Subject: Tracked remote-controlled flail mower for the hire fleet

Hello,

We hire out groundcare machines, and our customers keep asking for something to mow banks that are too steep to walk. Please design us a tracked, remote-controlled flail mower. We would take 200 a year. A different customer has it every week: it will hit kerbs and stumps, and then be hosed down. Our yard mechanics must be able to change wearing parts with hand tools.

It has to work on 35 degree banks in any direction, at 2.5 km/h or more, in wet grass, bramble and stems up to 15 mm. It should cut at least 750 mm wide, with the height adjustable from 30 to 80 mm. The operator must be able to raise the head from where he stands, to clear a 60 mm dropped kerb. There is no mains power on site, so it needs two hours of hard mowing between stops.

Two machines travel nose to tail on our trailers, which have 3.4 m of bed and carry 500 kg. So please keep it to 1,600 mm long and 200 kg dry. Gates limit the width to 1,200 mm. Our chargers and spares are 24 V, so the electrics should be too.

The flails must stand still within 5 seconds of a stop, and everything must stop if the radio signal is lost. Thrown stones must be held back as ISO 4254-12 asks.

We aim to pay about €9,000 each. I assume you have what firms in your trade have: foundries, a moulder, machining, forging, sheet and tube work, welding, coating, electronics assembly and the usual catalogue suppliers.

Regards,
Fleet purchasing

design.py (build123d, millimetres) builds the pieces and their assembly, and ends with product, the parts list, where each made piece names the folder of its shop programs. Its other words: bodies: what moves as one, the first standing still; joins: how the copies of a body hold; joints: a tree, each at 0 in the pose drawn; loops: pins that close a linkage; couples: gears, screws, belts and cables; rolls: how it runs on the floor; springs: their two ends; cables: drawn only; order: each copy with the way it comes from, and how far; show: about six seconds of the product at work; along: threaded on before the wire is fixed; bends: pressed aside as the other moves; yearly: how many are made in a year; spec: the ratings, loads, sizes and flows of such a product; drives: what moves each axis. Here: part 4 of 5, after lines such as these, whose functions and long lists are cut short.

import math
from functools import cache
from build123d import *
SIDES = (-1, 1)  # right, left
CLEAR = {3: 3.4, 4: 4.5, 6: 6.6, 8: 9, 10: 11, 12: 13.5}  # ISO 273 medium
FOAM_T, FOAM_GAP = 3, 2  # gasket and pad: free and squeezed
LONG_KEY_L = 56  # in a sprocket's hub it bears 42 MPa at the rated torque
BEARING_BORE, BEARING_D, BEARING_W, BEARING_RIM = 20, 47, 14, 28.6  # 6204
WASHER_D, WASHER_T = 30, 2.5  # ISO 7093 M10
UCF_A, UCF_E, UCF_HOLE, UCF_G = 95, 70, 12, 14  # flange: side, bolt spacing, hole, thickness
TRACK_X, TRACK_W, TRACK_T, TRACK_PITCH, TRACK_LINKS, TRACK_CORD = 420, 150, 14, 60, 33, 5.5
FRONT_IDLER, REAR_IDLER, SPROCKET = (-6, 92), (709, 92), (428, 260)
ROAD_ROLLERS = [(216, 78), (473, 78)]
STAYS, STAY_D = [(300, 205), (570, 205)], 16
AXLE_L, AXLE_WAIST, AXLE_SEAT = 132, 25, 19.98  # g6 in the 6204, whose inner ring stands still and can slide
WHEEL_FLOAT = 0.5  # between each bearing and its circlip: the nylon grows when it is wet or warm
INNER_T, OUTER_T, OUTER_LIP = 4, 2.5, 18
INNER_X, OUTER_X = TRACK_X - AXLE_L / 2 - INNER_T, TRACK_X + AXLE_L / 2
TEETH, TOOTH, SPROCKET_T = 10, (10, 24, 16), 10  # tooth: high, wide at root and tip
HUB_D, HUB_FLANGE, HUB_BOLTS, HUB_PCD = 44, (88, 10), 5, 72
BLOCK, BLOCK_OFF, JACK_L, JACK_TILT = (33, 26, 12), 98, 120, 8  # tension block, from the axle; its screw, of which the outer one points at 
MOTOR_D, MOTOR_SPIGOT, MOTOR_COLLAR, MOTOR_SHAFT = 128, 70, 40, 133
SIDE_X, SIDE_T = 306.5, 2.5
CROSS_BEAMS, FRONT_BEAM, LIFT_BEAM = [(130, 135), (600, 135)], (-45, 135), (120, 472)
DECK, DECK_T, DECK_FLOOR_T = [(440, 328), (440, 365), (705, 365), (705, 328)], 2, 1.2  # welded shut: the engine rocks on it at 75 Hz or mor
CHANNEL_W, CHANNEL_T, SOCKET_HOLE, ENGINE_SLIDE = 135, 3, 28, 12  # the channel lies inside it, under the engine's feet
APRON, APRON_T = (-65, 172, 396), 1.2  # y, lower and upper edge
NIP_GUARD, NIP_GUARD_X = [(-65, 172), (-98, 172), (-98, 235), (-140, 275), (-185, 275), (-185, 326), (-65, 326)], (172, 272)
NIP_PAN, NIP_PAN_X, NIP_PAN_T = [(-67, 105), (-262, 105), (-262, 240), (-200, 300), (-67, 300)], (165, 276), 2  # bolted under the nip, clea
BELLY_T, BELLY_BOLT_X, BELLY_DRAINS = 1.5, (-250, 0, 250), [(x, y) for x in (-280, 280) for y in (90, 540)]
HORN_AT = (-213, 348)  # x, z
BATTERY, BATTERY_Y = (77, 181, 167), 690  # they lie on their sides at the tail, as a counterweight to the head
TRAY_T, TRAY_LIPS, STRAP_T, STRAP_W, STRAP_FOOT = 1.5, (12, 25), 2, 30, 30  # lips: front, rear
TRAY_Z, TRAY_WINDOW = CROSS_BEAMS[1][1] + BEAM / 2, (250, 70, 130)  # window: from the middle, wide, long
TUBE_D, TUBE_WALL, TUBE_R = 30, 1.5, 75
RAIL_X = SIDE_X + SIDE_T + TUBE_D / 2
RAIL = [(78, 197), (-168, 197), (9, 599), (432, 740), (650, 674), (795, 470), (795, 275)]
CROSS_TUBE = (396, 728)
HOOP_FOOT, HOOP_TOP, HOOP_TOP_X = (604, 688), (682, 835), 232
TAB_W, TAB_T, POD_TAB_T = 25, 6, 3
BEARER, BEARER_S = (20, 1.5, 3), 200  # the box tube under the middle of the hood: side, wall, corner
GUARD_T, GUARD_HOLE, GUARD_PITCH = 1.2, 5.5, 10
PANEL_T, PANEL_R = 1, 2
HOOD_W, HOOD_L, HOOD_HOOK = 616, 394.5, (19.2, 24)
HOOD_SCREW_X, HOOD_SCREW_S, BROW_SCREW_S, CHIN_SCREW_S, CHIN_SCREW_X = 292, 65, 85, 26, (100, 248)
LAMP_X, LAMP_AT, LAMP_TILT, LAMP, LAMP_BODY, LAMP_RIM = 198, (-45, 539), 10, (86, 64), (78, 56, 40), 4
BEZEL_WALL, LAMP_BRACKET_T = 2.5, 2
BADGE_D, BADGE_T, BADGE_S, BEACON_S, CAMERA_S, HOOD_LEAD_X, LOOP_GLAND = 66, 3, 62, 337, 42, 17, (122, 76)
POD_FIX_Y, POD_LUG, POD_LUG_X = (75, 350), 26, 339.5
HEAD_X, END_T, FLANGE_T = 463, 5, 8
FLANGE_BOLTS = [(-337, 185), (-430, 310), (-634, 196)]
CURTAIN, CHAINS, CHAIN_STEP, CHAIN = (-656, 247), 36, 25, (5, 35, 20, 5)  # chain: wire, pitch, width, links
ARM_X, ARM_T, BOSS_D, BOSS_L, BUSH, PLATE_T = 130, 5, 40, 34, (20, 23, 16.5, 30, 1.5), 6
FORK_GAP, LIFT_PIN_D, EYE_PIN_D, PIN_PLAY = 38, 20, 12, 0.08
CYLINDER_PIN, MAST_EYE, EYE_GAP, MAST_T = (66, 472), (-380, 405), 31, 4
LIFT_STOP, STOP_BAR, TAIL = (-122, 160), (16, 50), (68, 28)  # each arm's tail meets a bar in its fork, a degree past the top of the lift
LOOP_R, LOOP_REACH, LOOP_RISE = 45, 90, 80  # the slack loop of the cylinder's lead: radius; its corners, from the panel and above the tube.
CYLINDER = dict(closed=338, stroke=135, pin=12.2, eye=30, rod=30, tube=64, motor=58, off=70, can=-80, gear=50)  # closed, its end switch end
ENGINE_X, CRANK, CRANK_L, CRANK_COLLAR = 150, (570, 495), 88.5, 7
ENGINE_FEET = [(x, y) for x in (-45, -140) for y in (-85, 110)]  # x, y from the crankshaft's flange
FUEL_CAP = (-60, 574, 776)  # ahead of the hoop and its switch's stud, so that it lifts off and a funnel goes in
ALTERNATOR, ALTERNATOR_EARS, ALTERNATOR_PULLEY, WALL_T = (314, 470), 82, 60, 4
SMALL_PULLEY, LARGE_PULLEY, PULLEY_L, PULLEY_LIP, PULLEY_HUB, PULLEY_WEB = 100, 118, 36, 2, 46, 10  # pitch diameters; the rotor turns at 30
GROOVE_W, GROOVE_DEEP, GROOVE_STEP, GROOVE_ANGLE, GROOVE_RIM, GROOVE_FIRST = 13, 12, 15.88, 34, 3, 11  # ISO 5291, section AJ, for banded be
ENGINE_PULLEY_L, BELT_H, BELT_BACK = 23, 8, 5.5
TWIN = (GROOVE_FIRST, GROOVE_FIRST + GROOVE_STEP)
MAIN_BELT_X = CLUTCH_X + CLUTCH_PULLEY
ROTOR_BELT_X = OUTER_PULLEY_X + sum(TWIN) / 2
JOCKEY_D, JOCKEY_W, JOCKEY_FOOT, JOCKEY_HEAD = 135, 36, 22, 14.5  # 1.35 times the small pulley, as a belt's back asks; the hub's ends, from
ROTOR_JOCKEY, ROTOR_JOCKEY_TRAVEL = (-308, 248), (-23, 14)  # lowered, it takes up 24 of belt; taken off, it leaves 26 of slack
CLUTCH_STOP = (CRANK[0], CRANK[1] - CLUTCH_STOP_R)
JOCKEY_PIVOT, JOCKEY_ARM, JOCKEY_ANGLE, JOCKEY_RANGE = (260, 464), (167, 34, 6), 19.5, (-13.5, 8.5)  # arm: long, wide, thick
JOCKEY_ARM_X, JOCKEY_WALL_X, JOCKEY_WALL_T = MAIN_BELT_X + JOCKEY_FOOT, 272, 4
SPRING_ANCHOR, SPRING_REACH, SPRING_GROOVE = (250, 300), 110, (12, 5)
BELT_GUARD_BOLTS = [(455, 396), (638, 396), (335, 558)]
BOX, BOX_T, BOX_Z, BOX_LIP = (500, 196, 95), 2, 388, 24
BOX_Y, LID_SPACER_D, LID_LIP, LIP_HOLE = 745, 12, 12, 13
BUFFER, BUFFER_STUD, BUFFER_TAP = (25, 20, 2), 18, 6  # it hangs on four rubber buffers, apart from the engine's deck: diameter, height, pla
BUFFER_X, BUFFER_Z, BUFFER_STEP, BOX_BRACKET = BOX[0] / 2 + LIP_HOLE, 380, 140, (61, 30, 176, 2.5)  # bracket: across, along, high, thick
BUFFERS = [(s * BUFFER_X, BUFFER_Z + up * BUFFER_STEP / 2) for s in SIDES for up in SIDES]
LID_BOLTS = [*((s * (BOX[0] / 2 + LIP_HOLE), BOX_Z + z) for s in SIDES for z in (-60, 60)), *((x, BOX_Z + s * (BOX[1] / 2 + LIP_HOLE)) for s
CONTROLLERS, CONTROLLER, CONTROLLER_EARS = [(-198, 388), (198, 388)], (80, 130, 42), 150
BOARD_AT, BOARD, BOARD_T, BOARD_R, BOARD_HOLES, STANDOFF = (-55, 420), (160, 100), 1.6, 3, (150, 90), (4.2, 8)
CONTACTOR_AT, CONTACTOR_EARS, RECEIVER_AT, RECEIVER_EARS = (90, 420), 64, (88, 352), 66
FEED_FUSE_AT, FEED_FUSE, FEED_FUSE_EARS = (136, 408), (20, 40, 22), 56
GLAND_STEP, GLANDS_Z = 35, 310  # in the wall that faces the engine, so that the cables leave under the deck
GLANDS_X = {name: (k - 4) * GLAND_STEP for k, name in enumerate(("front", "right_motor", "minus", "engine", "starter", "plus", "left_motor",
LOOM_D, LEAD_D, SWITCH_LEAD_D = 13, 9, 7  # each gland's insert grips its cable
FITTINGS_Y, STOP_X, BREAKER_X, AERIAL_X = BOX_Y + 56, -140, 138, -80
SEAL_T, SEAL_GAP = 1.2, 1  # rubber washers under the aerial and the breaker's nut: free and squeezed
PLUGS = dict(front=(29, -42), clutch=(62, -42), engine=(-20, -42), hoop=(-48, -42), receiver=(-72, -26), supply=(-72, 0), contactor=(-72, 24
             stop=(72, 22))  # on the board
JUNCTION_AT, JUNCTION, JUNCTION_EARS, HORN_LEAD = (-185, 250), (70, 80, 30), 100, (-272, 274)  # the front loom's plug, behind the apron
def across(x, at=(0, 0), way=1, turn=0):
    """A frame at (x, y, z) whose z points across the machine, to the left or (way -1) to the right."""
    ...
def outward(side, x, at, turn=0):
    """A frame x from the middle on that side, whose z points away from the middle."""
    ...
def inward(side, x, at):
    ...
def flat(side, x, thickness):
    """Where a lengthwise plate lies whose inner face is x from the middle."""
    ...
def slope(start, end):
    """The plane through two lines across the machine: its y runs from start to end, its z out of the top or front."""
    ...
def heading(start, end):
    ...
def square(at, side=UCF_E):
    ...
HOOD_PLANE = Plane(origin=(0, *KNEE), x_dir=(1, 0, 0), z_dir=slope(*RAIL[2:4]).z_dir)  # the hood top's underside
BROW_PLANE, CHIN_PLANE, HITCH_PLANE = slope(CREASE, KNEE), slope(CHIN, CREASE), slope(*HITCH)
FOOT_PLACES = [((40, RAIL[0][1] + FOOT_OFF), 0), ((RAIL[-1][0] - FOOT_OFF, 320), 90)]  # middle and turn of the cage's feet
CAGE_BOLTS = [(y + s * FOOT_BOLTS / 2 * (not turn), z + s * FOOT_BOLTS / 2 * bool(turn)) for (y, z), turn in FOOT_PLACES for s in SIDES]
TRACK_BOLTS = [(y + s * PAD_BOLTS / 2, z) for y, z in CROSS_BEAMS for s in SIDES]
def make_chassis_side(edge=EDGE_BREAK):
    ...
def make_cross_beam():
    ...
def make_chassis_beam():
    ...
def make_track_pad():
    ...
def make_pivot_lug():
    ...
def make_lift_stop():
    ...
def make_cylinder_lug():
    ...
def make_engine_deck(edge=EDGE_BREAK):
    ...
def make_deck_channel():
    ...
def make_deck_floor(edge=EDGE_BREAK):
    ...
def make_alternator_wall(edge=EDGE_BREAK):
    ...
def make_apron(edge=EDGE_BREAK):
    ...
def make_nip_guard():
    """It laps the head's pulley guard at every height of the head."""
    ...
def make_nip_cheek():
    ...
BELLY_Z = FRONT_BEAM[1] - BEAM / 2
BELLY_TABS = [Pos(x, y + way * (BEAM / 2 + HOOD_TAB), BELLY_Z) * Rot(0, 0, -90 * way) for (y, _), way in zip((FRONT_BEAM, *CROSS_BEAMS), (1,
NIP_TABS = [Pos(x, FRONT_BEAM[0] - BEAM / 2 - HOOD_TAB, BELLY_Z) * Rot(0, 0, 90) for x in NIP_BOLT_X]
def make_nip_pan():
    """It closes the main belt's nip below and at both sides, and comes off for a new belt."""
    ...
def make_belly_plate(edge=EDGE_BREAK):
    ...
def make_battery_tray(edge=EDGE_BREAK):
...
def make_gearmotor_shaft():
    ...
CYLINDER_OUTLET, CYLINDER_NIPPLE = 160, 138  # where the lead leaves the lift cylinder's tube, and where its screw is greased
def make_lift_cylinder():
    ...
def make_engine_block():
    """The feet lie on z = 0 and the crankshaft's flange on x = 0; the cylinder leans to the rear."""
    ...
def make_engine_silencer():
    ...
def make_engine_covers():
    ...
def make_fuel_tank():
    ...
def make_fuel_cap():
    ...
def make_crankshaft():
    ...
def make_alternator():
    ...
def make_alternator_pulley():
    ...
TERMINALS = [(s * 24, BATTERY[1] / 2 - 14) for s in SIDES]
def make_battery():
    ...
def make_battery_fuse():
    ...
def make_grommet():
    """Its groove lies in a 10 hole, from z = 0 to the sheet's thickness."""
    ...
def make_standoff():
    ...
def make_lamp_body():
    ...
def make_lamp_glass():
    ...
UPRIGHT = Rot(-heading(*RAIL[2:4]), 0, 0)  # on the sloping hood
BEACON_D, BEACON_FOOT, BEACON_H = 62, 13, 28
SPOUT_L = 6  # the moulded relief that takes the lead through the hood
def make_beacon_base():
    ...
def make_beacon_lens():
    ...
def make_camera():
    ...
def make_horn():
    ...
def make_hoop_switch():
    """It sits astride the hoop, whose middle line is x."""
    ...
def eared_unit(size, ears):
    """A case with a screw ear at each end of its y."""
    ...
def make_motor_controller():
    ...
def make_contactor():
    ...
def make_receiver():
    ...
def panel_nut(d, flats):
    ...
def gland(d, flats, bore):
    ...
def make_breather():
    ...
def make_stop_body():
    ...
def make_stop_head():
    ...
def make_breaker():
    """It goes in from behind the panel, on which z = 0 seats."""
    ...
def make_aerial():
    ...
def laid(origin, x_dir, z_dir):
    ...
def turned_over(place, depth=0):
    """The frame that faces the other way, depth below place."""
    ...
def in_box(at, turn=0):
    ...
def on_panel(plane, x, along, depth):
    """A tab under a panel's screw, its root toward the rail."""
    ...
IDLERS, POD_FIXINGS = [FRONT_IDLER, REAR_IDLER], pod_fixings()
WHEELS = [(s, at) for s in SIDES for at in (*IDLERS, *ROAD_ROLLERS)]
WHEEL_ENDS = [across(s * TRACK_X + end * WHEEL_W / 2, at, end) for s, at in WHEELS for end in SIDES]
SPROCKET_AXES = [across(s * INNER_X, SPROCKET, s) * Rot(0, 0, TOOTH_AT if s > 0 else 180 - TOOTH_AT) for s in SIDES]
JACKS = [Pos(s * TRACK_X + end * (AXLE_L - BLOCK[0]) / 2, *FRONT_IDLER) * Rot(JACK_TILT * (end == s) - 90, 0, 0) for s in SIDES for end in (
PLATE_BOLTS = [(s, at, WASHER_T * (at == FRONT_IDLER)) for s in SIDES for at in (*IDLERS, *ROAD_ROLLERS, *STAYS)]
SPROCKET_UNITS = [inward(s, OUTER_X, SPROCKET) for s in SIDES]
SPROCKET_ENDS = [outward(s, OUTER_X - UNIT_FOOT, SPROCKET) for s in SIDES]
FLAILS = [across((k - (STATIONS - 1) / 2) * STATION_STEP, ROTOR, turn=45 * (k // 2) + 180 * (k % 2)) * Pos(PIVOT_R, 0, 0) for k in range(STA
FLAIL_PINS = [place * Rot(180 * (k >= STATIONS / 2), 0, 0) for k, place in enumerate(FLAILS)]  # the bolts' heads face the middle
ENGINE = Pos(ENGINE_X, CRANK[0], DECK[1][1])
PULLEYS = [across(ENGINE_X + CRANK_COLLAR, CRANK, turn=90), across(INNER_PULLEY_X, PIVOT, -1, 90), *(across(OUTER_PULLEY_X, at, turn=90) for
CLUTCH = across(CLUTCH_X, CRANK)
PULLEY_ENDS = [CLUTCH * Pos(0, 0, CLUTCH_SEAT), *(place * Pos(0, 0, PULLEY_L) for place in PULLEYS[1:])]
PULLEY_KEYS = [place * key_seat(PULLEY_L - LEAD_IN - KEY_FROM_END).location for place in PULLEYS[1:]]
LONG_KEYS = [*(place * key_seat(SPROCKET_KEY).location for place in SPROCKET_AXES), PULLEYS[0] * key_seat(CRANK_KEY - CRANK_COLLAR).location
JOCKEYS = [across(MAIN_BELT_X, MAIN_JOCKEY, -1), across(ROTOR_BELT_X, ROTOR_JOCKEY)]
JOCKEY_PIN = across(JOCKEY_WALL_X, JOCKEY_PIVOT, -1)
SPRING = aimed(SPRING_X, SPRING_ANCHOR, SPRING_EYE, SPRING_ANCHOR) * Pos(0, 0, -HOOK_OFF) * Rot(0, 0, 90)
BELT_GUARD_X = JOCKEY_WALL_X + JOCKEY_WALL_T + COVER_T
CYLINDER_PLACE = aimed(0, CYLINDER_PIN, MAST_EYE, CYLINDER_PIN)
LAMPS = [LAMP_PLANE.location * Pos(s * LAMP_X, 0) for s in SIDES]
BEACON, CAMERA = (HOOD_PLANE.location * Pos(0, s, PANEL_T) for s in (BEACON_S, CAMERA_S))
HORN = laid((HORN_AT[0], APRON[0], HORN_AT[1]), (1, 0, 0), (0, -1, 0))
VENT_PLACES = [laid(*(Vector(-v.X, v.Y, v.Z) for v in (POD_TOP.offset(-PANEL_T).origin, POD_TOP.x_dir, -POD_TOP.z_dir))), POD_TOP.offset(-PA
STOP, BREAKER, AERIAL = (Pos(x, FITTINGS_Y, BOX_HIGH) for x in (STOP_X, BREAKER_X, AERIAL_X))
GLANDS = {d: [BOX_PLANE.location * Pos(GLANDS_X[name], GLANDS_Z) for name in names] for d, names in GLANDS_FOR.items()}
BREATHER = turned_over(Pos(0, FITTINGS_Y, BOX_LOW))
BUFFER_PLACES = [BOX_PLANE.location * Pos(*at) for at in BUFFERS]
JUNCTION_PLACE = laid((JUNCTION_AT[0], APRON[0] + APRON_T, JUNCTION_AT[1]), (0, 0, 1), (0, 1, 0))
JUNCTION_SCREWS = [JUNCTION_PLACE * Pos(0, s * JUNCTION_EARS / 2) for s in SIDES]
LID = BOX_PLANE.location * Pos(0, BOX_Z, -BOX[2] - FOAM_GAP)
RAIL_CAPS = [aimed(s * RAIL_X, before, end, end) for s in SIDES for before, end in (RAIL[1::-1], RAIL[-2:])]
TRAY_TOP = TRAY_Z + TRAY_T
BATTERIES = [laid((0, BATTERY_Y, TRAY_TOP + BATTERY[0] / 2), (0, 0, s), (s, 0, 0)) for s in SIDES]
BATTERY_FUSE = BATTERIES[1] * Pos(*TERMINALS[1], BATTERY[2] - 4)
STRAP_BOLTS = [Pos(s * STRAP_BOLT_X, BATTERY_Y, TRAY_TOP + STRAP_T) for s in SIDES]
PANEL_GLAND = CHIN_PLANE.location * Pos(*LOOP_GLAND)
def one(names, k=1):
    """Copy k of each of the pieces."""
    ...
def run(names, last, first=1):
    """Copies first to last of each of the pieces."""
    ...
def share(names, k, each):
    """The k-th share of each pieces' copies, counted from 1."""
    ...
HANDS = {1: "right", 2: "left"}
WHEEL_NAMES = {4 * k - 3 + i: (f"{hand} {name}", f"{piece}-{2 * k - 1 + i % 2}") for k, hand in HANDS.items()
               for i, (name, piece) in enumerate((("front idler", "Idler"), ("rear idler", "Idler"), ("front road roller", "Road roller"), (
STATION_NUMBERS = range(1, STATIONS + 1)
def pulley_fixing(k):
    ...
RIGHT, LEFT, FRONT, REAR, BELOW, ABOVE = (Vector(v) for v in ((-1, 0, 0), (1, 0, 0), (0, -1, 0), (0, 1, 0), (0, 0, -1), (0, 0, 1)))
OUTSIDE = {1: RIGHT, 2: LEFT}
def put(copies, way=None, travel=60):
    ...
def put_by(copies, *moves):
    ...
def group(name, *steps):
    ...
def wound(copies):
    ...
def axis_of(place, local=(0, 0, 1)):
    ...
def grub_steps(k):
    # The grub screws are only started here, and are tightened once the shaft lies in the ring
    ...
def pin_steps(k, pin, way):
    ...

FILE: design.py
def chassis_steps():
    return [
        group("deck", put(one("Engine deck")), put(one("Deck channel"), BELOW), put(one("Deck floor"), BELOW)),
        put(one("Chassis side")), put(run("Cross beam, Chassis beam", 2) + one("Apron"), LEFT, 700), put(["@deck"], LEFT, 700), put(one("Battery tray"), LEFT, 700),
        put(run("Pivot lug", 4) + run("Cylinder lug", 2), LEFT, 500), put(run("Lift stop", 2), LEFT, 55), put(one("Alternator wall, Jockey wall"), LEFT, 200),
        put(one("Jockey pin, Spring pin, Clutch stop nut") + run("Belt guard nut", len(BELT_GUARD_BOLTS)), RIGHT, 20), put(["Chassis side-2"], LEFT),
        put(one("Nip guard"), FRONT), put(one("Nip cheek"), FRONT, 130), put(run("Box bracket", 2), REAR, 100), put(run("Belly tab", len(BELLY_TABS)), BELOW), put(run("Nip tab", len(NIP_TABS)), BELOW),
        *(put(share("Track pad", k, 2), out) for k, out in OUTSIDE.items()),
    ]


def engine_steps():
    up_and_out = ABOVE * 400
    return [
        group("jockey arm", put(one("Jockey arm")), put(["Jockey boss-1", "Spring pin-2"], LEFT), put(["Jockey bush-1"], RIGHT, 30), put(["Jockey bush-2"], LEFT, 30)),
        put_by(["@jockey arm"], RIGHT * 41.5, up_and_out), put_by(one("Jockey circlip"), RIGHT * 10, up_and_out), put_by(one("Jockey spring"), axis_of(SPRING, (30, 0, 0)), BELOW * 450),
        group("main jockey", put(one("Jockey hub, Jockey wheel")), put(one("Main jockey bolt"), RIGHT)), put_by(["@main jockey"], RIGHT * 20, up_and_out), put(one("Jockey nut"), LEFT, 100),
        group("engine", put(one("Engine, Engine covers, Engine silencer, Fuel tank, Fuel cap, Crankshaft")), put(["Long key-3"], ABOVE, 40), put(one("Engine pulley"), LEFT, 100),
              put(one("Clutch rotor, Clutch field"), LEFT, 100), put(one("Pulley washer"), LEFT), put(one("Pulley bolt"), LEFT)),
        put(["@engine"], ABOVE, 400), put(run("Engine bolt", 4), BELOW, 300),
        put_by(one("Alternator, Alternator pulley"), RIGHT * 45, up_and_out), put_by(["Alternator bolt-1"], LEFT * 22, -up_and_out),
        put_by(["Alternator bolt-2"], LEFT * 22, up_and_out), wound(one("Alternator belt")),
    ]


def wheel_steps(k):
    name, wheel = WHEEL_NAMES[k]
    first, second = 2 * k - 1, 2 * k
    return group(name, put([wheel]), put(one("Bearing cup", first), RIGHT), put(one("Bearing cup", second), LEFT),
                 put(one("Wheel bearing outer ring, Wheel bearing inner ring", first), RIGHT), put(one("Wheel axle", k), LEFT, 120),
                 put(one("Wheel bearing outer ring, Wheel bearing inner ring", second), LEFT), put(one("Wheel circlip", first), RIGHT), put(one("Wheel circlip", second), LEFT))


def tensioner_steps(k, way):
    return [put(one("Tension block", k), way), put(one("Tension nut", k), axis_of(JACKS[k - 1]), 20), put(one("Tension screw", k), axis_of(JACKS[k - 1]), 112)]


def track_steps(k):
    hand, out = HANDS[k], OUTSIDE[k]
    wheels = range(4 * k - 3, 4 * k + 1)
    return [
        *(wheel_steps(n) for n in wheels),
        group(f"{hand} sprocket", put(one("Sprocket hub", k)), put(one("Sprocket", k), out), put(share("Sprocket bolt", k, HUB_BOLTS), out)),
        group(f"{hand} track frame", put(one("Inner track plate", k)), *tensioner_steps(2 * k - 1, out),
              put(one("Travel gearmotor, Gearmotor shaft", k), -out, 150), put(share("Gearmotor bolt", k, 4), out), put(one("Long key", k), axis_of(SPROCKET_AXES[k - 1], (1, 0, 0))),
              put([f"@{hand} sprocket"], out, 110), *(put([f"@{WHEEL_NAMES[n][0]}"], out, 140) for n in wheels), put(share("Track stay", k, 2), out, 140),
              put([f"Axle washer-{2 * k - 1}"], -out), put(share("Inner axle bolt", k, 6), -out), wound(one("Rubber track", k))),
        put([f"@{hand} track frame"], out, 280), put(share("Track frame bolt", k, 4), out, 170),
        group(f"{hand} outer plate", put([f"{hand.capitalize()} track plate-1"]), *tensioner_steps(2 * k, -out),
              put(one("Sprocket bearing housing, Sprocket bearing outer ring, Sprocket bearing inner ring", k), -out),
              put(share("Sprocket bearing bolt", k, 4), out), put(share("Sprocket bearing nut", k, 4), -out)),
        put([f"@{hand} outer plate"], out), put([f"Axle washer-{2 * k}"], out), put(share("Outer axle bolt", k, 6), out),
        put(one("Sprocket washer", k), out), put(one("Sprocket end bolt", k), out),
    ]


def battery_steps():
    over_the_lip = ABOVE * TRAY_LIPS[1], REAR * 250
    return [
        put_by(run("Battery", 1), *over_the_lip), put_by(["Battery-2"], *over_the_lip), put(one("Battery fuse"), LEFT),
        group("strap", put(one("Battery strap")), put(run("Strap nut", 2), ABOVE, 100), put(one("Battery pad"), BELOW, 100)),
        put_by(["@strap"], *over_the_lip), put(run("Strap bolt", 2), BELOW, 100),
        put(one("Horn"), FRONT), put(one("Horn nut"), REAR, 30),
        put(one("Grommet"), REAR, 20), put(one("Junction box"), REAR), put(run("Junction screw", 2), REAR), put(run("Junction nut", 2), FRONT),
    ]


def cage_steps():
    return [
        group("cage", put(one("Cross tube")), *(put(one("Side rail", k), out) for k, out in OUTSIDE.items()),
              put(one("Rear hoop"), HOOP_PLANE.y_dir), put(one("Bumper"), BUMPER_PLANE.y_dir), put(one("Hood bearer"), HOOD_PLANE.z_dir),
              *(step for k, out in OUTSIDE.items() for step in (put(one("Side guard", k) + share("Pod tab", k, 3), out),
                                                                put([*share("Cage foot", k, 2), f"Panel strip-{k}", *(f"Hood tab-{k + i}" for i in (0, 2, 4))], -out))),
              *(put(one("Rail cap", k), axis_of(cap), 20) for k, cap in enumerate(RAIL_CAPS, 1)), put(one("Hoop stop switch"), ABOVE, 80), put(one("Hoop switch nut"), BELOW)),
        put(["@cage"], ABOVE, 650),
        *(put_by(share("Cage bolt", 2 * k - 1 + i, 2), -out * 30, way * 300) for k, out in OUTSIDE.items() for i, way in enumerate((BELOW, REAR))),
    ]


GLAND_NAMES = ("Cable gland", "Lead gland", "Switch lead gland")


def control_steps():
    return [
        *(group(f"box end {k}", put(one("Control box end", k)), put(share("Lid nut", k, 2), FRONT, 100)) for k in HANDS),
        group("control box", put(one("Control box")), put(run("Box nut", len(BUFFERS)), REAR, 100), put(run("Lid nut", len(LID_BOLTS), 5), FRONT, 100),
              *(put([f"@box end {k}"], REAR, 100) for k in HANDS), put(run("Standoff", len(STANDOFFS)) + run("Unit stud", len(UNIT_SCREWS)), FRONT, 20),
              put([copy for name, places in zip(GLAND_NAMES, GLANDS.values()) for copy in run(name, len(places))], FRONT), put(run("Gland nut", len(GLANDS_X)), REAR, 100),
              put(one("Control board"), REAR, 100), put(run("Board screw", len(STANDOFFS)), REAR, 100),
              put(run("Motor controller", 2) + one("Main contactor, Radio receiver, Feed fuse"), REAR, 100), put(run("Unit nut", len(UNIT_SCREWS)), REAR, 100),
              put(one("Breather"), BELOW), put_by(one("Breather nut"), ABOVE * 10, REAR * 60),
              put(one("Emergency stop button, Emergency stop head"), ABOVE), put_by(one("Emergency stop nut"), BELOW * 40, REAR * 60),
              put_by(one("Main breaker"), BELOW * 35, REAR * 60), put(one("Breaker seal"), ABOVE), put(one("Main breaker nut"), ABOVE),
              *(put(one("Buffer stud plate, Buffer rubber, Buffer nut plate", k), FRONT, 30) for k in range(1, len(BUFFERS) + 1))),
        put(["@control box"], REAR, 250), put_by(["Buffer bolt-1", "Buffer bolt-3"], FRONT * 12, BELOW * 60, REAR * 250), put_by(["Buffer bolt-2", "Buffer bolt-4"], FRONT * 12, ABOVE * 450),
        put(one("Aerial seal"), ABOVE), put_by(one("Aerial"), ABOVE * 40, REAR * 70), put_by(one("Aerial nut"), BELOW * 12, REAR * 60),
        group("lid", put(one("Control box lid")), put(one("Lid gasket"), FRONT), put(run("Lid spacer", len(LID_BOLTS)), FRONT, 30)),
        put(["@lid"], REAR, 120), put(run("Lid bolt", len(LID_BOLTS)), REAR),
    ]


def pod_steps(k):
    hand, out = HANDS[k].capitalize(), OUTSIDE[k]
    return [
        group(f"{hand} pod", put([f"{hand} pod-1"]), put([f"{hand} pod tail-1"], REAR), put(share("Pod lug", k, 3) + one("Front vent, Rear vent", k), -out * 2 + BELOW, 100)),
        put([f"@{hand} pod"], out), put_by(share("Pod bolt", k, 3)[:2], -out * 75, ABOVE * 250), put_by(one("Pod bolt", 3 * k), -out * 45, ABOVE * 300),
    ]


def nose_steps():
    along_cylinder = slope(CYLINDER_PIN, MAST_EYE).y_dir
    return [
        put_by(one("Lift actuator, Lift actuator rod, Lift actuator nipple"), along_cylinder * 50, RIGHT * 53, ABOVE * 400), *pin_steps(3, "Cylinder pin-1", RIGHT),
        group("front panel", put(one("Front panel")), put(run("Lamp bracket", 2), -LAMP_PLANE.z_dir), put(run("Lamp bezel", 2) + one("Badge"), LAMP_PLANE.z_dir),
              put(run("Headlamp, Headlamp glass", 2), LAMP_PLANE.z_dir), put(run("Lamp nut", 2), -LAMP_PLANE.z_dir),
              put(one("Panel gland"), CHIN_PLANE.z_dir), put(one("Panel gland nut"), -CHIN_PLANE.z_dir)),
        put(["@front panel"], along_cylinder, 420), put(run("Panel bolt", 2), BROW_PLANE.z_dir), put(run("Panel bolt", 6, 3), CHIN_PLANE.z_dir),
    ]


def closing_steps():
    return [
        wound(one("Main belt")), put(one("Clutch stop bolt"), LEFT), put(one("Engine belt guard"), LEFT, 200), put(run("Belt guard bolt", len(BELT_GUARD_BOLTS)), LEFT),
        put(one("Nip pan"), BELOW, 200), put(run("Nip bolt", len(NIP_TABS)), BELOW),
        put(one("Belly plate"), BELOW), put(run("Belly bolt", len(BELLY_TABS)), BELOW), *pod_steps(1), *pod_steps(2),
        group("hood", put(one("Hood top")), put(one("Beacon, Beacon lens, Camera"), HOOD_PLANE.z_dir), put(run("Hood nut", 2), -HOOD_PLANE.z_dir)),
        {**put_by(["@hood"], FRONT * 32, ABOVE * 150), "turn": {"at": [0, *CROSS_TUBE], "axis": [1, 0, 0], "angle": -heading(*RAIL[2:4])}}, put(run("Hood bolt", 2), HOOD_PLANE.z_dir),
    ]


def flail_steps(k):
    radial, bolt = axis_of(FLAILS[k - 1], (1, 0, 0)), axis_of(FLAIL_PINS[k - 1])
    return [
        group(f"flail {k}", put(one("Flail sleeve", k)), put(one("Straight blade", k), LEFT, 20), put([f"Y blade-{2 * k - 1}"], RIGHT, 20), put([f"Y blade-{2 * k}"], LEFT, 20)),
        put(share("Flail lug", k, 2), radial), put([f"@flail {k}"], radial), put(one("Flail bolt", k), bolt, 45), put(one("Flail nut", k), -bolt, 20),
    ]


def unit_steps(k, way):
    return [put(share("Head bearing nut", k, 4), -way, 20), put(one("Head bearing housing, Head bearing outer ring, Head bearing inner ring", k), way), *grub_steps(k),
            put(share("Head bearing bolt", k, 4), way)]


def pulley_steps(k, pulley_copy, way):
    key, washer, bolt = pulley_fixing(k)
    return [put([key], ABOVE, 20), put_by([pulley_copy], way * PULLEY_L, ABOVE * 150), put_by([washer], way * 5, ABOVE * 150), put_by([bolt], way * 25.2, ABOVE * 150)]


def head_steps():
    return [
        group("rotor", put(one("Rotor tube")), put(one("Free stub"), RIGHT), put(one("Drive stub"), LEFT), *(step for k in STATION_NUMBERS for step in flail_steps(k)),
              *(put(one("Wrap disc", k), out, 110) for k, out in OUTSIDE.items())),
        group("drive side", put(one("Drive plate")), put(["Wrap ring-2"], RIGHT), *unit_steps(2, LEFT), *unit_steps(3, LEFT), put(run("Cover post", 2), LEFT), put(run("Cover post bolt", 2), RIGHT)),
        *(group(f"{HANDS[k]} skid", put(one("Skid", k)), put(one("Skid web", k), ABOVE), put(one("Skid nut", k) + share("Roller guide", k, 2), -out)) for k, out in OUTSIDE.items()),
        group("skids", put(one("Curtain backstop")), *(put([f"@{HANDS[k]} skid"], out) for k, out in OUTSIDE.items())),
        *(group(f"{HANDS[k]} bracket", put(one("Roller bracket", k)), put(one("Roller stub", k), -out)) for k, out in OUTSIDE.items()),
        group("roller", put(one("Roller tube")), *(put(copies, out) for k, out in OUTSIDE.items()
                                                   for copies in (one("Roller hub", k), one("Roller bearing outer ring, Roller bearing inner ring", k), [f"@{HANDS[k]} bracket"]))),
        group("push guard", put(one("Push bar")), put(one("Push screen"), FRONT), *(put(one("Push bar sleeve", k), out) for k, out in OUTSIDE.items()),
              *(put(one("Push foot", k), -out) for k, out in OUTSIDE.items()),
              put(run("Push bar cap", 2), BELOW)),
        group("head", put(one("Head shell")), put(one("Front bar"), FRONT), put(one("End plate"), RIGHT), put(one("End flange"), LEFT), put(one("Wrap ring"), BELOW, 200),
              put(run("Lift arm", 2) + one("Countershaft arm"), REAR), put(one("Hitch plate"), HITCH_PLANE.y_dir, 160), put(run("Mast", 2), ABOVE, 120),
              put(one("Shaft guard"), REAR), put(one("Pulley guard"), RIGHT, 20),
              put(run("Lift boss", 2), RIGHT), put(["Lift bush-1", "Lift bush-3"], RIGHT, 30), put(["Lift bush-2", "Lift bush-4"], LEFT, 30),
              *unit_steps(1, RIGHT), *unit_steps(4, RIGHT), put(["@rotor"], LEFT, 1000), put(one("Countershaft"), LEFT, 400), put(["@drive side"], LEFT, 100),
              put(run("Drive plate bolt", len(FLANGE_BOLTS)), LEFT), put(one("Stub washer"), RIGHT), put(one("Stub bolt"), RIGHT),
              *pulley_steps(2, "Countershaft pulley-1", RIGHT), *pulley_steps(3, "Rotor pulley-1", LEFT), *pulley_steps(4, "Rotor pulley-2", LEFT),
              put(run("Curtain chain", CHAINS), BELOW, 220), put(one("Curtain rod"), LEFT, 1000), put(["@skids"], BELOW, 150), put(["@roller"], BELOW, 200), put(["@push guard"], ABOVE, 100),
              *(step for k, out in OUTSIDE.items() for step in (put(one("Skid bolt, Roller bolt, Curtain nut, Push bar bolt, Push foot bolt", k), out),
                                                                put_by(one("Roller nut", k), -out * 15.5, BELOW * 50, FRONT * 50, BELOW * 100),
                                                                put_by(share("Push bar nut", k, 2), -out * 25, FRONT * 200))),
              wound(one("Rotor belt")), put(one("Jockey spacer"), LEFT), put(one("Jockey hub, Jockey wheel", 2), LEFT), put(one("Rotor jockey bolt"), LEFT, 110), put(["Jockey nut-2"], RIGHT, 30),
              put(one("Belt cover"), LEFT, 100), put(run("Cover bolt", 2), LEFT)),
        put(["@head"], FRONT, 300), *pin_steps(1, "Lift pin-1", LEFT), *pin_steps(2, "Lift pin-2", RIGHT),
        put(one("Float pin"), RIGHT), put(one("Float washer"), LEFT, 30), put(one("Float nut"), LEFT, 30),
    ]


# ---------------------------------------------------------------- cables


def lead(d, corners, finish="black rubber", loops_to=None):
    """A cable from corner to corner, bent at a little over three diameters. If it loops to a body that moves, its last two bends are wide, and its end rides on that body."""
    corners = [Vector(c) for c in corners]
    ways = [(b - a).normalized() for a, b in zip(corners, corners[1:])]
    radii = [LOOP_R if loops_to and k >= len(corners) - 3 else 3.3 * d for k in range(1, len(corners) - 1)]
    stops = [(corners[0], ways[0])]
    for corner, before, after, radius in zip(corners[1:], ways, ways[1:], radii):
        reach = radius * math.tan(math.radians(before.get_angle(after)) / 2)
        stops += [(corner - before * reach, before), (corner + after * reach, after)]
    through = [["chassis", [round(v, 1) for v in point], [round(v, 3) for v in way]] for point, way in (*stops, (corners[-1], ways[-1]))]
    if loops_to:
        through[-2][0] = through[-1][0] = loops_to
    return {"d": d, "finish": finish, "through": through}


def at_plug(name, high=4):
    return (in_box(BOARD_AT) * Pos(*PLUGS[name], STANDOFF[1] - BOX_T + BOARD_T + high)).position


def out_of_gland(name, outside, inside=BOX_Y + 76):
    return [(GLANDS_X[name], y, GLANDS_Z) for y in (inside, outside)]


def from_plug(name, outside, high=4):
    return [at_plug(name, high), at_plug(name, 66), *out_of_gland(name, outside)]


def to_plug(name, start, high=40):
    """A short lead inside the box, which comes down onto its plug."""
    return [start, (start[0], at_plug(name, high).Y, start[2]), at_plug(name, high), at_plug(name)]


def from_junction(x, z, y=-48):
    return [(x, y, JUNCTION_AT[1] + JUNCTION[0] / 2), (x, y, z)]


def up_through_hood(along, depth=-34):
    return [HOOD_PLANE.from_local_coords(p) for p in ((-90, 60, depth), (-90, along + 30, depth), (HOOD_LEAD_X, along, depth), (HOOD_LEAD_X, along, PANEL_T - SPOUT_L))][1 if along < 60 else 0:]


def beside_hoop(x, along, behind=19):
    return HOOP_PLANE.from_local_coords((x, along, -behind))


RED = "red rubber"
FACE_Y, STUD_Y, LOW_RUN = BOX_Y + BOX_T + CONTROLLER[2], BOX_Y + BOX_T + 64, TRAY_Z + 7  # the controllers' faces, the contactor's studs, the run over the cross beam
LIVE_STUD, SWITCHED_STUD = ((CONTACTOR_AT[0] + s * 12, STUD_Y, CONTACTOR_AT[1]) for s in (1, -1))
POLES = [(p * Pos(*at, BATTERY[2] - 7)).position for p in BATTERIES for at in TERMINALS]
FUSED = (BATTERY_FUSE * Pos(11, 0, 16)).position
FEED_ENDS = [(FEED_FUSE_AT[0], BOX_Y + BOX_T + FEED_FUSE[2], FEED_FUSE_AT[1] + s * 12) for s in SIDES]
STARTER_END = (ENGINE * Pos(-156, -112, 196)).position
EARTHS = [(ENGINE * Pos(x, -103, 11)).position for x in (-145, -125)]  # on the engine's foot
OUTLET = CYLINDER_PLACE * Pos(0, CYLINDER["tube"] / 2, CYLINDER_OUTLET)

CABLES = [
    lead(LEAD_D, [POLES[1], (-205, POLES[1].Y, 180), (-205, 540, 205), (205, 540, 205), (205, POLES[2].Y, 180), POLES[2]], RED),
    lead(LEAD_D, [FUSED, (FUSED.X, FUSED.Y, 264), (GLANDS_X["plus"], 600, 264), *out_of_gland("plus", 660)[::-1], (BREAKER_X, FITTINGS_Y + 10, 370), (BREAKER_X, FITTINGS_Y, BOX_HIGH - 44)], RED),
    lead(LEAD_D, [POLES[0], (-205, POLES[0].Y, POLES[0].Z), (-205, 606, 282), (GLANDS_X["minus"], 600, 270), *out_of_gland("minus", 660)[::-1], (-175, 826, 338), (-175, FACE_Y, 338)]),
    lead(LEAD_D, [(BREAKER_X - 17, FITTINGS_Y, BOX_HIGH - 32), LIVE_STUD], RED),
    *(lead(7, [SWITCHED_STUD, (x / 2, 826, z), (x, 826, z), (x, FACE_Y, z)], RED) for (x, _), z in zip(CONTROLLERS, (410, 365))),
    lead(7, [(-CONTROLLERS[1][0], FACE_Y, 338), *((x, 826, 338) for x, _ in CONTROLLERS), (CONTROLLERS[1][0], FACE_Y, 338)]),
    *(lead(LOOM_D, [(s * (CONTROLLERS[1][0] - CONTROLLER[0] / 2), 786, 372), *out_of_gland(name, 650, 816), (s * 110, 560, SPROCKET[1]), (s * 110, SPROCKET[0] + 52, SPROCKET[1])])
      for s, name in zip(SIDES, ("right_motor", "left_motor"))),
    lead(LEAD_D, [LIVE_STUD, (80, 826, 370), *out_of_gland("starter", 410), (-70, 400, 420), (-70, STARTER_END.Y, STARTER_END.Z), STARTER_END], RED),
    lead(LEAD_D, [POLES[0], (-205, POLES[0].Y, POLES[0].Z), (-205, 550, 240), (-55, 530, 240), (-45, 400, 270), (EARTHS[0].X, 395, EARTHS[0].Z), EARTHS[0]]),
    lead(LEAD_D, [(14, *ALTERNATOR), (-65, *ALTERNATOR), (-65, 330, 370), (25, 400, 290), (25, 540, FUSED.Z + LEAD_D / 2), (FUSED.X, 540, FUSED.Z + LEAD_D / 2), FUSED + Vector(0, 0, LEAD_D / 2)], RED),
    lead(LEAD_D, [(14, ALTERNATOR[0], 440), (-35, ALTERNATOR[0], 440), (-35, 370, 392), (EARTHS[1].X, 420, EARTHS[1].Z + 6), EARTHS[1]]),
    lead(LEAD_D, [*from_plug("engine", 415, 12), (-125, 415, 400), (-135, 495, 425), (-94, 495, 425)]),
    lead(SWITCH_LEAD_D, [*from_plug("clutch", 682), (228, 682, 296), (228, 728, 325), (228, 728, 385), (250, 632, 368), (252, 616, 440)]),
    lead(SWITCH_LEAD_D, [*from_plug("hoop", 690), (210, 690, 306), (214, 730, 335), (222, 730, 520), (292, 690, 630), (296, 650, 672), beside_hoop(HOOP_END[0] - 22, 30),
                         beside_hoop(HOOP_TOP_X - 6, HOOP_H + 8), beside_hoop(90, HOOP_H + 16), (23, HOOP_TOP[0], HOOP_TOP[1] + 36)]),
    lead(5, [(23, HOOP_TOP[0] - 8, HOOP_TOP[1] + 48), (70, 655, 862), (125, 650, 775), (200, 700, 760), (200, 700, 560), (135, 700, 560)]),
    lead(LOOM_D, [*from_plug("front", 665), (-296, 610, 280), (-296, 530, LOW_RUN), (-296, 80, LOW_RUN), (JUNCTION_AT[0], 40, JUNCTION_AT[1]),
                  (JUNCTION_AT[0], APRON[0] + APRON_T + JUNCTION[2], JUNCTION_AT[1])]),
    lead(4, [(JUNCTION_AT[0] - JUNCTION[1] / 2, -42, HORN_LEAD[1]), *((HORN_LEAD[0], y, HORN_LEAD[1]) for y in (-42, -82)), (HORN_LEAD[0], -82, HORN_AT[1]), (HORN_AT[0] - 37, -82, HORN_AT[1])]),
    lead(5, [*from_junction(-LAMP_X, 380), (-LAMP_X, -22, 440), (-LAMP_X, -22, 507)]),
    lead(5, [*from_junction(-180, 380), (170, -48, 380), (LAMP_X, -22, 440), (LAMP_X, -22, 507)]),
    *(lead(5, [*from_junction(x, 330, -40), (-100, 20, 430), *up_through_hood(along)]) for x, along in ((-216, BEACON_S), (-207, CAMERA_S))),
    lead(LEAD_D, [*from_junction(-154, 345, -42), (LOOP_GLAND[0], -30, 345), *((PANEL_GLAND * Pos(0, 0, z)).position for z in (-50, LOOP_REACH)),
                  *((OUTLET * Pos(0, y)).position for y in (LOOP_RISE, 6))], loops_to="lift actuator"),
    lead(5, [LIVE_STUD, (FEED_ENDS[1][0], 806, FEED_ENDS[1][2]), FEED_ENDS[1]], RED), lead(5, to_plug("supply", FEED_ENDS[0], 72), RED),
    lead(5, to_plug("supply", (CONTROLLERS[0][0] + 30, FACE_Y, 385), 56)),
    lead(4, to_plug("contactor", (CONTACTOR_AT[0] - 10, BOX_Y + BOX_T + 52, CONTACTOR_AT[1] + 18), 60)),
    lead(4, to_plug("right_motor", (CONTROLLERS[0][0] + 20, FACE_Y, 430), 52)),
    lead(4, to_plug("left_motor", (CONTROLLERS[1][0] - 20, FACE_Y, 432), 76)),
    lead(4, [(STOP_X + 7.5, FITTINGS_Y, BOX_HIGH - 34), (-88, FITTINGS_Y, BOX_HIGH - 34), (-100, 795, 405), at_plug("stop", 40), at_plug("stop")]),
    lead(4, [(STOP_X + 7.5, FITTINGS_Y, BOX_HIGH - 22), (-105, 822, BOX_HIGH - 20), (90, 822, BOX_HIGH - 20), (BREAKER_X - 17, FITTINGS_Y, BOX_HIGH - 20)]),
    lead(3, to_plug("receiver", (RECEIVER_AT[0] - 15, BOX_Y + BOX_T + 16, RECEIVER_AT[1] + 8), 24)),
    lead(3, [(RECEIVER_AT[0], BOX_Y + BOX_T + 16, RECEIVER_AT[1]), (RECEIVER_AT[0], 800, RECEIVER_AT[1]), (AERIAL_X, FITTINGS_Y, 345), (AERIAL_X, FITTINGS_Y, BOX_HIGH + SEAL_GAP - 12)]),
    lead(7, [(FUEL_CAP[0] - 24, FUEL_CAP[1], 747), (-104, 588, 764), (-120, 608, 764), (-140, 632, 748), (-140, 632, 640)], "grey rubber"),  # the tank's breather hose
]


if __name__ == "__main__":
    def many(piece, places):
        return [place * piece for place in places]

    assembly = Compound(children=[
        *many(make_chassis_side(), [flat(s, SIDE_X, SIDE_T) for s in SIDES]),  # Chassis side
        *many(make_cross_beam(), [across(0, at) for at in CROSS_BEAMS]),  # Cross beam
        *many(make_chassis_beam(), [across(0, at) for at in (FRONT_BEAM, LIFT_BEAM)]),  # Chassis beam
        *many(make_track_pad(), [inward(s, INNER_X, at) for s in SIDES for at in CROSS_BEAMS]),  # Track pad
        *many(make_pivot_lug(), [across(s * ARM_X + x) for s in SIDES for x in (-FORK_GAP / 2 - PLATE_T, FORK_GAP / 2)]),  # Pivot lug
        *many(make_cylinder_lug(), [flat(s, EYE_GAP / 2, PLATE_T) for s in SIDES]),  # Cylinder lug
        *many(make_lift_stop(), [across(s * ARM_X, LIFT_STOP) for s in SIDES]),  # Lift stop
        Pos(0, 0, 0) * make_engine_deck(),  # Engine deck-1
        Pos(0, 0, 0) * make_deck_channel(),  # Deck channel-1
        Pos(0, 0, DECK[0][1]) * make_deck_floor(),  # Deck floor-1
        across(ENGINE_X - WALL_T) * make_alternator_wall(),  # Alternator wall-1
        Plane.XZ.offset(-APRON[0] - APRON_T).location * make_apron(),  # Apron-1
        Pos(0, 0, 0) * make_nip_guard(),  # Nip guard-1
        across(NIP_GUARD_X[1]) * make_nip_cheek(),  # Nip cheek-1
        Pos(0, BATTERY_Y, TRAY_Z) * make_battery_tray(),  # Battery tray-1
        *many(make_box_bracket(), [Pos(s * SIDE_X, BOX_Y - BUFFER[1] - BOX_BRACKET[3], BUFFER_Z) * Rot(0, 180 * (s < 0), 0) for s in SIDES]),  # Box bracket
        *many(make_hood_tab(), BELLY_TABS),  # Belly tab
        Pos(0, 0, BELLY_Z) * make_belly_plate(),  # Belly plate-1
        *many(flange_bolt(6, 12), [turned_over(p, BELLY_T) for p in BELLY_TABS]),  # Belly bolt
        *many(make_hood_tab(), NIP_TABS),  # Nip tab
        Pos(0, 0, 0) * make_nip_pan(),  # Nip pan-1
        *many(flange_bolt(6, 12), [turned_over(p, NIP_PAN_T) for p in NIP_TABS]),  # Nip bolt

        *many(make_inner_track_plate(), [flat(s, INNER_X, INNER_T) for s in SIDES]),  # Inner track plate
        across(-OUTER_X) * make_right_track_plate(),  # Right track plate-1
        across(OUTER_X) * make_left_track_plate(),  # Left track plate-1
        *many(make_tension_block(), [p * Pos(0, 0, BLOCK_OFF) for p in JACKS]),  # Tension block
        *many(hex_bolt(JACK_L), [p * Pos(0, 0, AXLE_SEAT / 2 + JACK_L) for p in JACKS]),  # Tension screw
        *many(hex_nut(), [p * Pos(0, 0, BLOCK_OFF + BLOCK[2]) * Rot(0, 0, 30) for p in JACKS]),  # Tension nut
        *many(flange_bolt(12, 20), [outward(s, INNER_X + INNER_T, at) for s in SIDES for at in TRACK_BOLTS]),  # Track frame bolt
        *many(make_gearmotor(), [outward(s, INNER_X, SPROCKET) for s in SIDES]),  # Travel gearmotor
        *many(make_gearmotor_shaft(), SPROCKET_AXES),  # Gearmotor shaft
        *many(flange_bolt(10, 20), [outward(s, INNER_X + INNER_T, at) for s in SIDES for at in square(SPROCKET)]),  # Gearmotor bolt
        *many(make_sprocket_hub(), [p * Pos(0, 0, MOTOR_COLLAR) for p in SPROCKET_AXES]),  # Sprocket hub
        *many(make_sprocket(), [p * Pos(0, 0, MOTOR_COLLAR + HUB_SEAT) for p in SPROCKET_AXES]),  # Sprocket
        *many(flange_bolt(8, 20), [p * Pos(0, 0, MOTOR_COLLAR + HUB_SEAT + SPROCKET_T) * q for p in SPROCKET_AXES for q in PolarLocations(HUB_PCD / 2, HUB_BOLTS)]),  # Sprocket bolt
        *many(make_key(LONG_KEY_L), LONG_KEYS),  # Long key
        *many(make_key(), PULLEY_KEYS),  # Key
        *many(make_unit_housing(), SPROCKET_UNITS),  # Sprocket bearing housing
        *many(make_unit_outer_ring(), SPROCKET_UNITS),  # Sprocket bearing outer ring
        *many(make_unit_inner_ring([]), SPROCKET_UNITS),  # Sprocket bearing inner ring
        *many(ring(WASHER_D, 10.5, WASHER_T), SPROCKET_ENDS),  # Sprocket washer
        *many(flange_bolt(10, 25), [p * Pos(0, 0, WASHER_T) for p in SPROCKET_ENDS]),  # Sprocket end bolt
        *many(flange_bolt(10, 30), [outward(s, OUTER_X + OUTER_T, at) for s in SIDES for at in square(SPROCKET)]),  # Sprocket bearing bolt
        *many(flange_nut(10), [inward(s, OUTER_X - UCF_G, at) for s in SIDES for at in square(SPROCKET)]),  # Sprocket bearing nut
        *many(make_idler(), [across(s * TRACK_X, at) for s in SIDES for at in IDLERS]),  # Idler
        *many(make_road_roller(), [across(s * TRACK_X, at) for s in SIDES for at in ROAD_ROLLERS]),  # Road roller
        *many(make_wheel_axle(), [across(s * TRACK_X, at) for s, at in WHEELS]),  # Wheel axle
        *many(make_bearing_cup(), WHEEL_ENDS),  # Bearing cup
        *many(ring(BEARING_D, BEARING_RIM + 0.1, BEARING_W), [turned_over(p) for p in WHEEL_ENDS]),  # Wheel bearing outer ring
        *many(ring(BEARING_RIM, BEARING_BORE, BEARING_W), [turned_over(p) for p in WHEEL_ENDS]),  # Wheel bearing inner ring
        *many(make_circlip(), [p * Pos(0, 0, WHEEL_FLOAT + 0.05) for p in WHEEL_ENDS]),  # Wheel circlip

        *many(make_track_stay(), [across(s * TRACK_X - AXLE_L / 2, at) for s in SIDES for at in STAYS]),  # Track stay
        *many(flange_bolt(10, 25), [inward(s, INNER_X - washer, at) for s, at, washer in PLATE_BOLTS]),  # Inner axle bolt
        *many(flange_bolt(10, 25), [outward(s, OUTER_X + OUTER_T + washer, at) for s, at, washer in PLATE_BOLTS]),  # Outer axle bolt
        *many(ring(WASHER_D, 10.5, WASHER_T), [p for s in SIDES for p in (inward(s, INNER_X, FRONT_IDLER), outward(s, OUTER_X + OUTER_T, FRONT_IDLER))]),  # Axle washer
        *many(make_track(), [across(s * TRACK_X) for s in SIDES]),  # Rubber track

        ENGINE * make_engine_block(),  # Engine-1
        ENGINE * make_engine_covers(),  # Engine covers-1
        ENGINE * make_engine_silencer(),  # Engine silencer-1
        ENGINE * make_fuel_tank(),  # Fuel tank-1
        Pos(*FUEL_CAP) * make_fuel_cap(),  # Fuel cap-1
        across(ENGINE_X, CRANK, turn=90) * make_crankshaft(),  # Crankshaft-1
        *many(flange_bolt(10, 20), [turned_over(ENGINE * Pos(*at), DECK_T + CHANNEL_T) for at in ENGINE_FEET]),  # Engine bolt
        across(ENGINE_X - WALL_T, ALTERNATOR) * make_alternator(),  # Alternator-1
        across(ENGINE_X - WALL_T, ALTERNATOR) * make_alternator_pulley(),  # Alternator pulley-1
        *many(flange_bolt(8, 20), [across(ENGINE_X, (ALTERNATOR[0], ALTERNATOR[1] + s * ALTERNATOR_EARS)) for s in SIDES]),  # Alternator bolt
        PULLEYS[0] * pulley(SMALL_PULLEY, ENGINE_PULLEY_L, TWIN[:1]),  # Engine pulley-1
        CLUTCH * Rot(0, 0, 90) * make_clutch_rotor(),  # Clutch rotor-1
        CLUTCH * make_clutch_field(),  # Clutch field-1
        across(JOCKEY_WALL_X + JOCKEY_WALL_T, CLUTCH_STOP) * flange_bolt(10, 30),  # Clutch stop bolt-1
        across(JOCKEY_WALL_X, CLUTCH_STOP, -1) * weld_nut(10),  # Clutch stop nut-1
        PULLEYS[1] * pulley(LARGE_PULLEY, PULLEY_L, TWIN),  # Countershaft pulley-1
        *many(pulley(SMALL_PULLEY, PULLEY_L, TWIN), PULLEYS[2:]),  # Rotor pulley
        *many(ring(WASHER_D, 10.5, WASHER_T), PULLEY_ENDS),  # Pulley washer
        *many(flange_bolt(10, 25), [p * Pos(0, 0, WASHER_T) for p in PULLEY_ENDS]),  # Pulley bolt
        across(ENGINE_X + CRANK_COLLAR + GROOVE_FIRST) * make_alternator_belt(),  # Alternator belt-1
        across(MAIN_BELT_X) * make_main_belt(),  # Main belt-1
        across(ROTOR_BELT_X) * make_rotor_belt(),  # Rotor belt-1
        *many(make_jockey_hub(), JOCKEYS),  # Jockey hub
        *many(make_jockey_wheel(), JOCKEYS),  # Jockey wheel
        JOCKEYS[0] * Pos(0, 0, JOCKEY_HEAD) * flange_bolt(10, 55),  # Main jockey bolt-1
        JOCKEYS[1] * Pos(0, 0, JOCKEY_HEAD) * hex_bolt(90),  # Rotor jockey bolt-1
        *many(flange_nut(10), [across(JOCKEY_ARM_X + JOCKEY_ARM[2], MAIN_JOCKEY), across(HEAD_X, ROTOR_JOCKEY, -1)]),  # Jockey nut
        across(HEAD_X + END_T, ROTOR_JOCKEY) * make_jockey_spacer(),  # Jockey spacer-1
        across(JOCKEY_ARM_X, JOCKEY_PIVOT, turn=JOCKEY_ANGLE) * make_jockey_arm(),  # Jockey arm-1
        across(JOCKEY_WALL_X) * make_jockey_wall(),  # Jockey wall-1
        JOCKEY_PIN * make_jockey_pin(),  # Jockey pin-1
        JOCKEY_PIN * Pos(0, 0, JOCKEY_COLLAR + JOCKEY_JOURNAL + 0.05) * make_circlip(),  # Jockey circlip-1
        across(JOCKEY_ARM_X + BOSS_L / 2, JOCKEY_PIVOT) * make_lift_boss(),  # Jockey boss-1
        *many(make_bush(), [across(JOCKEY_ARM_X + BOSS_L / 2 + end * BOSS_L / 2, JOCKEY_PIVOT, end) for end in SIDES]),  # Jockey bush
        *many(make_spring_pin(), [across(SPRING_X, at) for at in (SPRING_ANCHOR, SPRING_EYE)]),  # Spring pin
        SPRING * make_jockey_spring(),  # Jockey spring-1
        across(BELT_GUARD_X) * make_engine_belt_guard(),  # Engine belt guard-1
        *many(flange_bolt(6, 12), [across(BELT_GUARD_X, at) for at in BELT_GUARD_BOLTS]),  # Belt guard bolt
        *many(weld_nut(6), [across(JOCKEY_WALL_X, at, -1) for at in BELT_GUARD_BOLTS]),  # Belt guard nut

        *many(make_battery(), BATTERIES),  # Battery
        BATTERY_FUSE * make_battery_fuse(),  # Battery fuse-1
        Pos(0, BATTERY_Y, TRAY_TOP) * make_battery_strap(),  # Battery strap-1
        Pos(0, BATTERY_Y, TRAY_TOP + BATTERY[0] + FOAM_GAP) * make_battery_pad(),  # Battery pad-1
        *many(flange_bolt(6, 12), [turned_over(p, STRAP_T + TRAY_T) for p in STRAP_BOLTS]),  # Strap bolt
        *many(weld_nut(6), STRAP_BOLTS),  # Strap nut
        HORN * make_horn(),  # Horn-1
        turned_over(HORN, APRON_T) * flange_nut(6),  # Horn nut-1
        laid((HORN_LEAD[0], APRON[0], HORN_LEAD[1]), (1, 0, 0), (0, 1, 0)) * make_grommet(),  # Grommet-1
        BOX_PLANE.location * make_control_box(),  # Control box-1
        *many(make_control_box_end(), [BOX_PLANE.location * Pos(0, BOX_Z) * Rot(0, 0, turn) for turn in (180, 0)]),  # Control box end
        LID * make_control_box_lid(),  # Control box lid-1
        LID * make_lid_gasket(),  # Lid gasket-1
        *many(ring(LID_SPACER_D, CLEAR[6], FOAM_GAP), [in_box(at) * Pos(0, 0, BOX[2] - BOX_T) for at in LID_BOLTS]),  # Lid spacer
        *many(make_buffer_stud_plate(), BUFFER_PLACES),  # Buffer stud plate
        *many(make_buffer_rubber(), BUFFER_PLACES),  # Buffer rubber
        *many(make_buffer_nut_plate(), BUFFER_PLACES),  # Buffer nut plate
        *many(flange_bolt(6, 8), [p * Pos(0, 0, BUFFER[1] + BOX_BRACKET[3]) for p in BUFFER_PLACES]),  # Buffer bolt
        *many(make_clinch_nut(), [in_box(at) for at in BUFFERS]),  # Box nut
        *many(flange_bolt(6, 12), [in_box(at) * Pos(0, 0, BOX[2] + FOAM_GAP) for at in LID_BOLTS]),  # Lid bolt
        *many(make_clinch_nut(), [turned_over(in_box(at), 2 * BOX_T - BOX[2]) for at in LID_BOLTS]),  # Lid nut
        *many(make_motor_controller(), [in_box(at) for at in CONTROLLERS]),  # Motor controller
        in_box(CONTACTOR_AT) * make_contactor(),  # Main contactor-1
        in_box(RECEIVER_AT, 90) * make_receiver(),  # Radio receiver-1
        in_box(FEED_FUSE_AT) * eared_unit(FEED_FUSE, FEED_FUSE_EARS),  # Feed fuse-1
        JUNCTION_PLACE * eared_unit(JUNCTION, JUNCTION_EARS),  # Junction box-1
        *many(round_screw(4, 12, 8, 3.1), [p * Pos(0, 0, 2) for p in JUNCTION_SCREWS]),  # Junction screw
        *many(flange_nut(4), [turned_over(p, APRON_T) for p in JUNCTION_SCREWS]),  # Junction nut
        *many(shank(4, 12), [turned_over(in_box(at), BOX_T) for at in UNIT_SCREWS]),  # Unit stud
        *many(flange_nut(4), [in_box(at) * Pos(0, 0, 2) for at in UNIT_SCREWS]),  # Unit nut
        *many(make_standoff(), [in_box(at) * Pos(0, 0, -BOX_T) for at in STANDOFFS]),  # Standoff
        in_box(BOARD_AT) * Pos(0, 0, STANDOFF[1] - BOX_T) * make_control_board(),  # Control board-1
        *many(round_screw(3, 6, 5.6, 2.4), [in_box(at) * Pos(0, 0, STANDOFF[1] - BOX_T + BOARD_T) for at in STANDOFFS]),  # Board screw
        *many(gland(20, 25, LOOM_D), GLANDS[LOOM_D]),  # Cable gland
        *many(gland(20, 25, LEAD_D), GLANDS[LEAD_D]),  # Lead gland
        *many(gland(20, 25, SWITCH_LEAD_D), GLANDS[SWITCH_LEAD_D]),  # Switch lead gland
        *many(panel_nut(20, 26), [turned_over(p, BOX_T) for places in GLANDS.values() for p in places]),  # Gland nut
        BREATHER * make_breather(),  # Breather-1
        turned_over(BREATHER, BOX_T) * panel_nut(12, 17),  # Breather nut-1
        STOP * make_stop_body(),  # Emergency stop button-1
        STOP * make_stop_head(),  # Emergency stop head-1
        turned_over(STOP, BOX_T) * panel_nut(22, 27),  # Emergency stop nut-1
        BREAKER * Pos(0, 0, -BOX_T) * make_breaker(),  # Main breaker-1
        BREAKER * ring(28, 22, SEAL_T),  # Breaker seal-1
        BREAKER * Pos(0, 0, SEAL_GAP) * panel_nut(22, 27),  # Main breaker nut-1
        AERIAL * ring(14, 6, SEAL_T),  # Aerial seal-1
        AERIAL * Pos(0, 0, SEAL_GAP) * make_aerial(),  # Aerial-1
        turned_over(AERIAL, BOX_T) * flange_nut(6),  # Aerial nut-1

        *many(make_side_rail(), [across(s * RAIL_X) for s in SIDES]),  # Side rail
        *many(make_tube_cap(TUBE_D, TUBE_WALL), RAIL_CAPS),  # Rail cap
        across(-CROSS_TUBE_L / 2, CROSS_TUBE, turn=heading(*RAIL[2:4])) * make_cross_tube(),  # Cross tube-1
        HOOP_PLANE.location * make_rear_hoop(),  # Rear hoop-1
        BUMPER_PLANE.location * make_bumper(),  # Bumper-1
        *many(make_cage_foot(), [outward(s, SIDE_X + SIDE_T, at, turn) for s in SIDES for at, turn in FOOT_PLACES]),  # Cage foot
        *many(flange_bolt(8, 12), [inward(s, SIDE_X, at) for s in SIDES for at in CAGE_BOLTS]),  # Cage bolt
        *many(make_side_guard(), [across(s * RAIL_X - GUARD_T / 2) for s in SIDES]),  # Side guard
        *many(make_hood_tab(), [*(on_panel(HOOD_PLANE, *at, 0) for at in HOOD_SCREWS), *(on_panel(BROW_PLANE, *at, PANEL_T) for at in BROW_SCREWS),
                                *(on_panel(HOOD_PLANE, x, HOOD_L - 80, 0) for x, _ in HOOD_SCREWS)]),  # Hood tab
        *many(make_panel_strip(), [on_panel(CHIN_PLANE, s * CHIN_SCREW_X[1], CHIN_SCREW_S, PANEL_T) for s in SIDES]),  # Panel strip
        HOOD_PLANE.location * Pos(0, BEARER_S, -BEARER[0] / 2) * Rot(0, 90, 0) * make_hood_bearer(),  # Hood bearer-1
        *many(make_pod_tab(), [flat(s, POD_LUG_X - POD_TAB_T, POD_TAB_T) * Pos(*at) * Rot(0, 0, turn) for s in SIDES for at, _, turn in POD_FIXINGS]),  # Pod tab
        Pos(0, *HOOP_TOP) * make_hoop_switch(),  # Hoop stop switch-1
        turned_over(Pos(0, *HOOP_TOP), TUBE_D / 2) * flange_nut(6),  # Hoop switch nut-1

        Pos(0, 0, 0) * make_right_pod(),  # Right pod-1
        Pos(0, 0, 0) * make_left_pod(),  # Left pod-1
        Pos(0, 0, 0) * make_right_pod_tail(),  # Right pod tail-1
        Pos(0, 0, 0) * make_left_pod_tail(),  # Left pod tail-1
        *many(make_pod_lug(), [flat(s, POD_LUG_X, TAB_T) * Pos(*at) * Rot(0, 0, turn) for s in SIDES for at, turn, _ in POD_FIXINGS]),  # Pod lug
        *many(flange_bolt(6, 10), [inward(s, POD_LUG_X - POD_TAB_T, at) for s in SIDES for at, *_ in POD_FIXINGS]),  # Pod bolt
        *many(make_front_vent(), VENT_PLACES),  # Front vent
        *many(make_rear_vent(), VENT_PLACES),  # Rear vent
        HOOD_PLANE.location * make_hood_top(),  # Hood top-1
        Pos(0, 0, 0) * make_front_panel(),  # Front panel-1
        *many(flange_bolt(6, 10), [HOOD_PLANE.location * Pos(*at, PANEL_T) for at in HOOD_SCREWS]),  # Hood bolt
        *many(flange_bolt(6, 10), [*(BROW_PLANE.location * Pos(*at) for at in BROW_SCREWS), *(CHIN_PLANE.location * Pos(*at) for at in CHIN_SCREWS)]),  # Panel bolt
        *many(make_lamp_bezel(), LAMPS),  # Lamp bezel
        *many(make_lamp_bracket(), LAMPS),  # Lamp bracket
        *many(make_lamp_body(), LAMPS),  # Headlamp
        *many(make_lamp_glass(), LAMPS),  # Headlamp glass
        *many(flange_nut(6), [turned_over(p, LAMP_BODY[2] + LAMP_BRACKET_T) for p in LAMPS]),  # Lamp nut
        BROW_PLANE.location * Pos(0, BADGE_S) * make_badge(),  # Badge-1
        PANEL_GLAND * gland(16, 20, LEAD_D),  # Panel gland-1
        turned_over(PANEL_GLAND, PANEL_T) * panel_nut(16, 22),  # Panel gland nut-1
        BEACON * make_beacon_base(),  # Beacon-1
        BEACON * UPRIGHT * Pos(0, 0, BEACON_FOOT) * make_beacon_lens(),  # Beacon lens-1
        CAMERA * make_camera(),  # Camera-1
        *many(flange_nut(6), [turned_over(p, PANEL_T) for p in (BEACON, CAMERA)]),  # Hood nut

        CYLINDER_PLACE * make_lift_cylinder(),  # Lift actuator-1
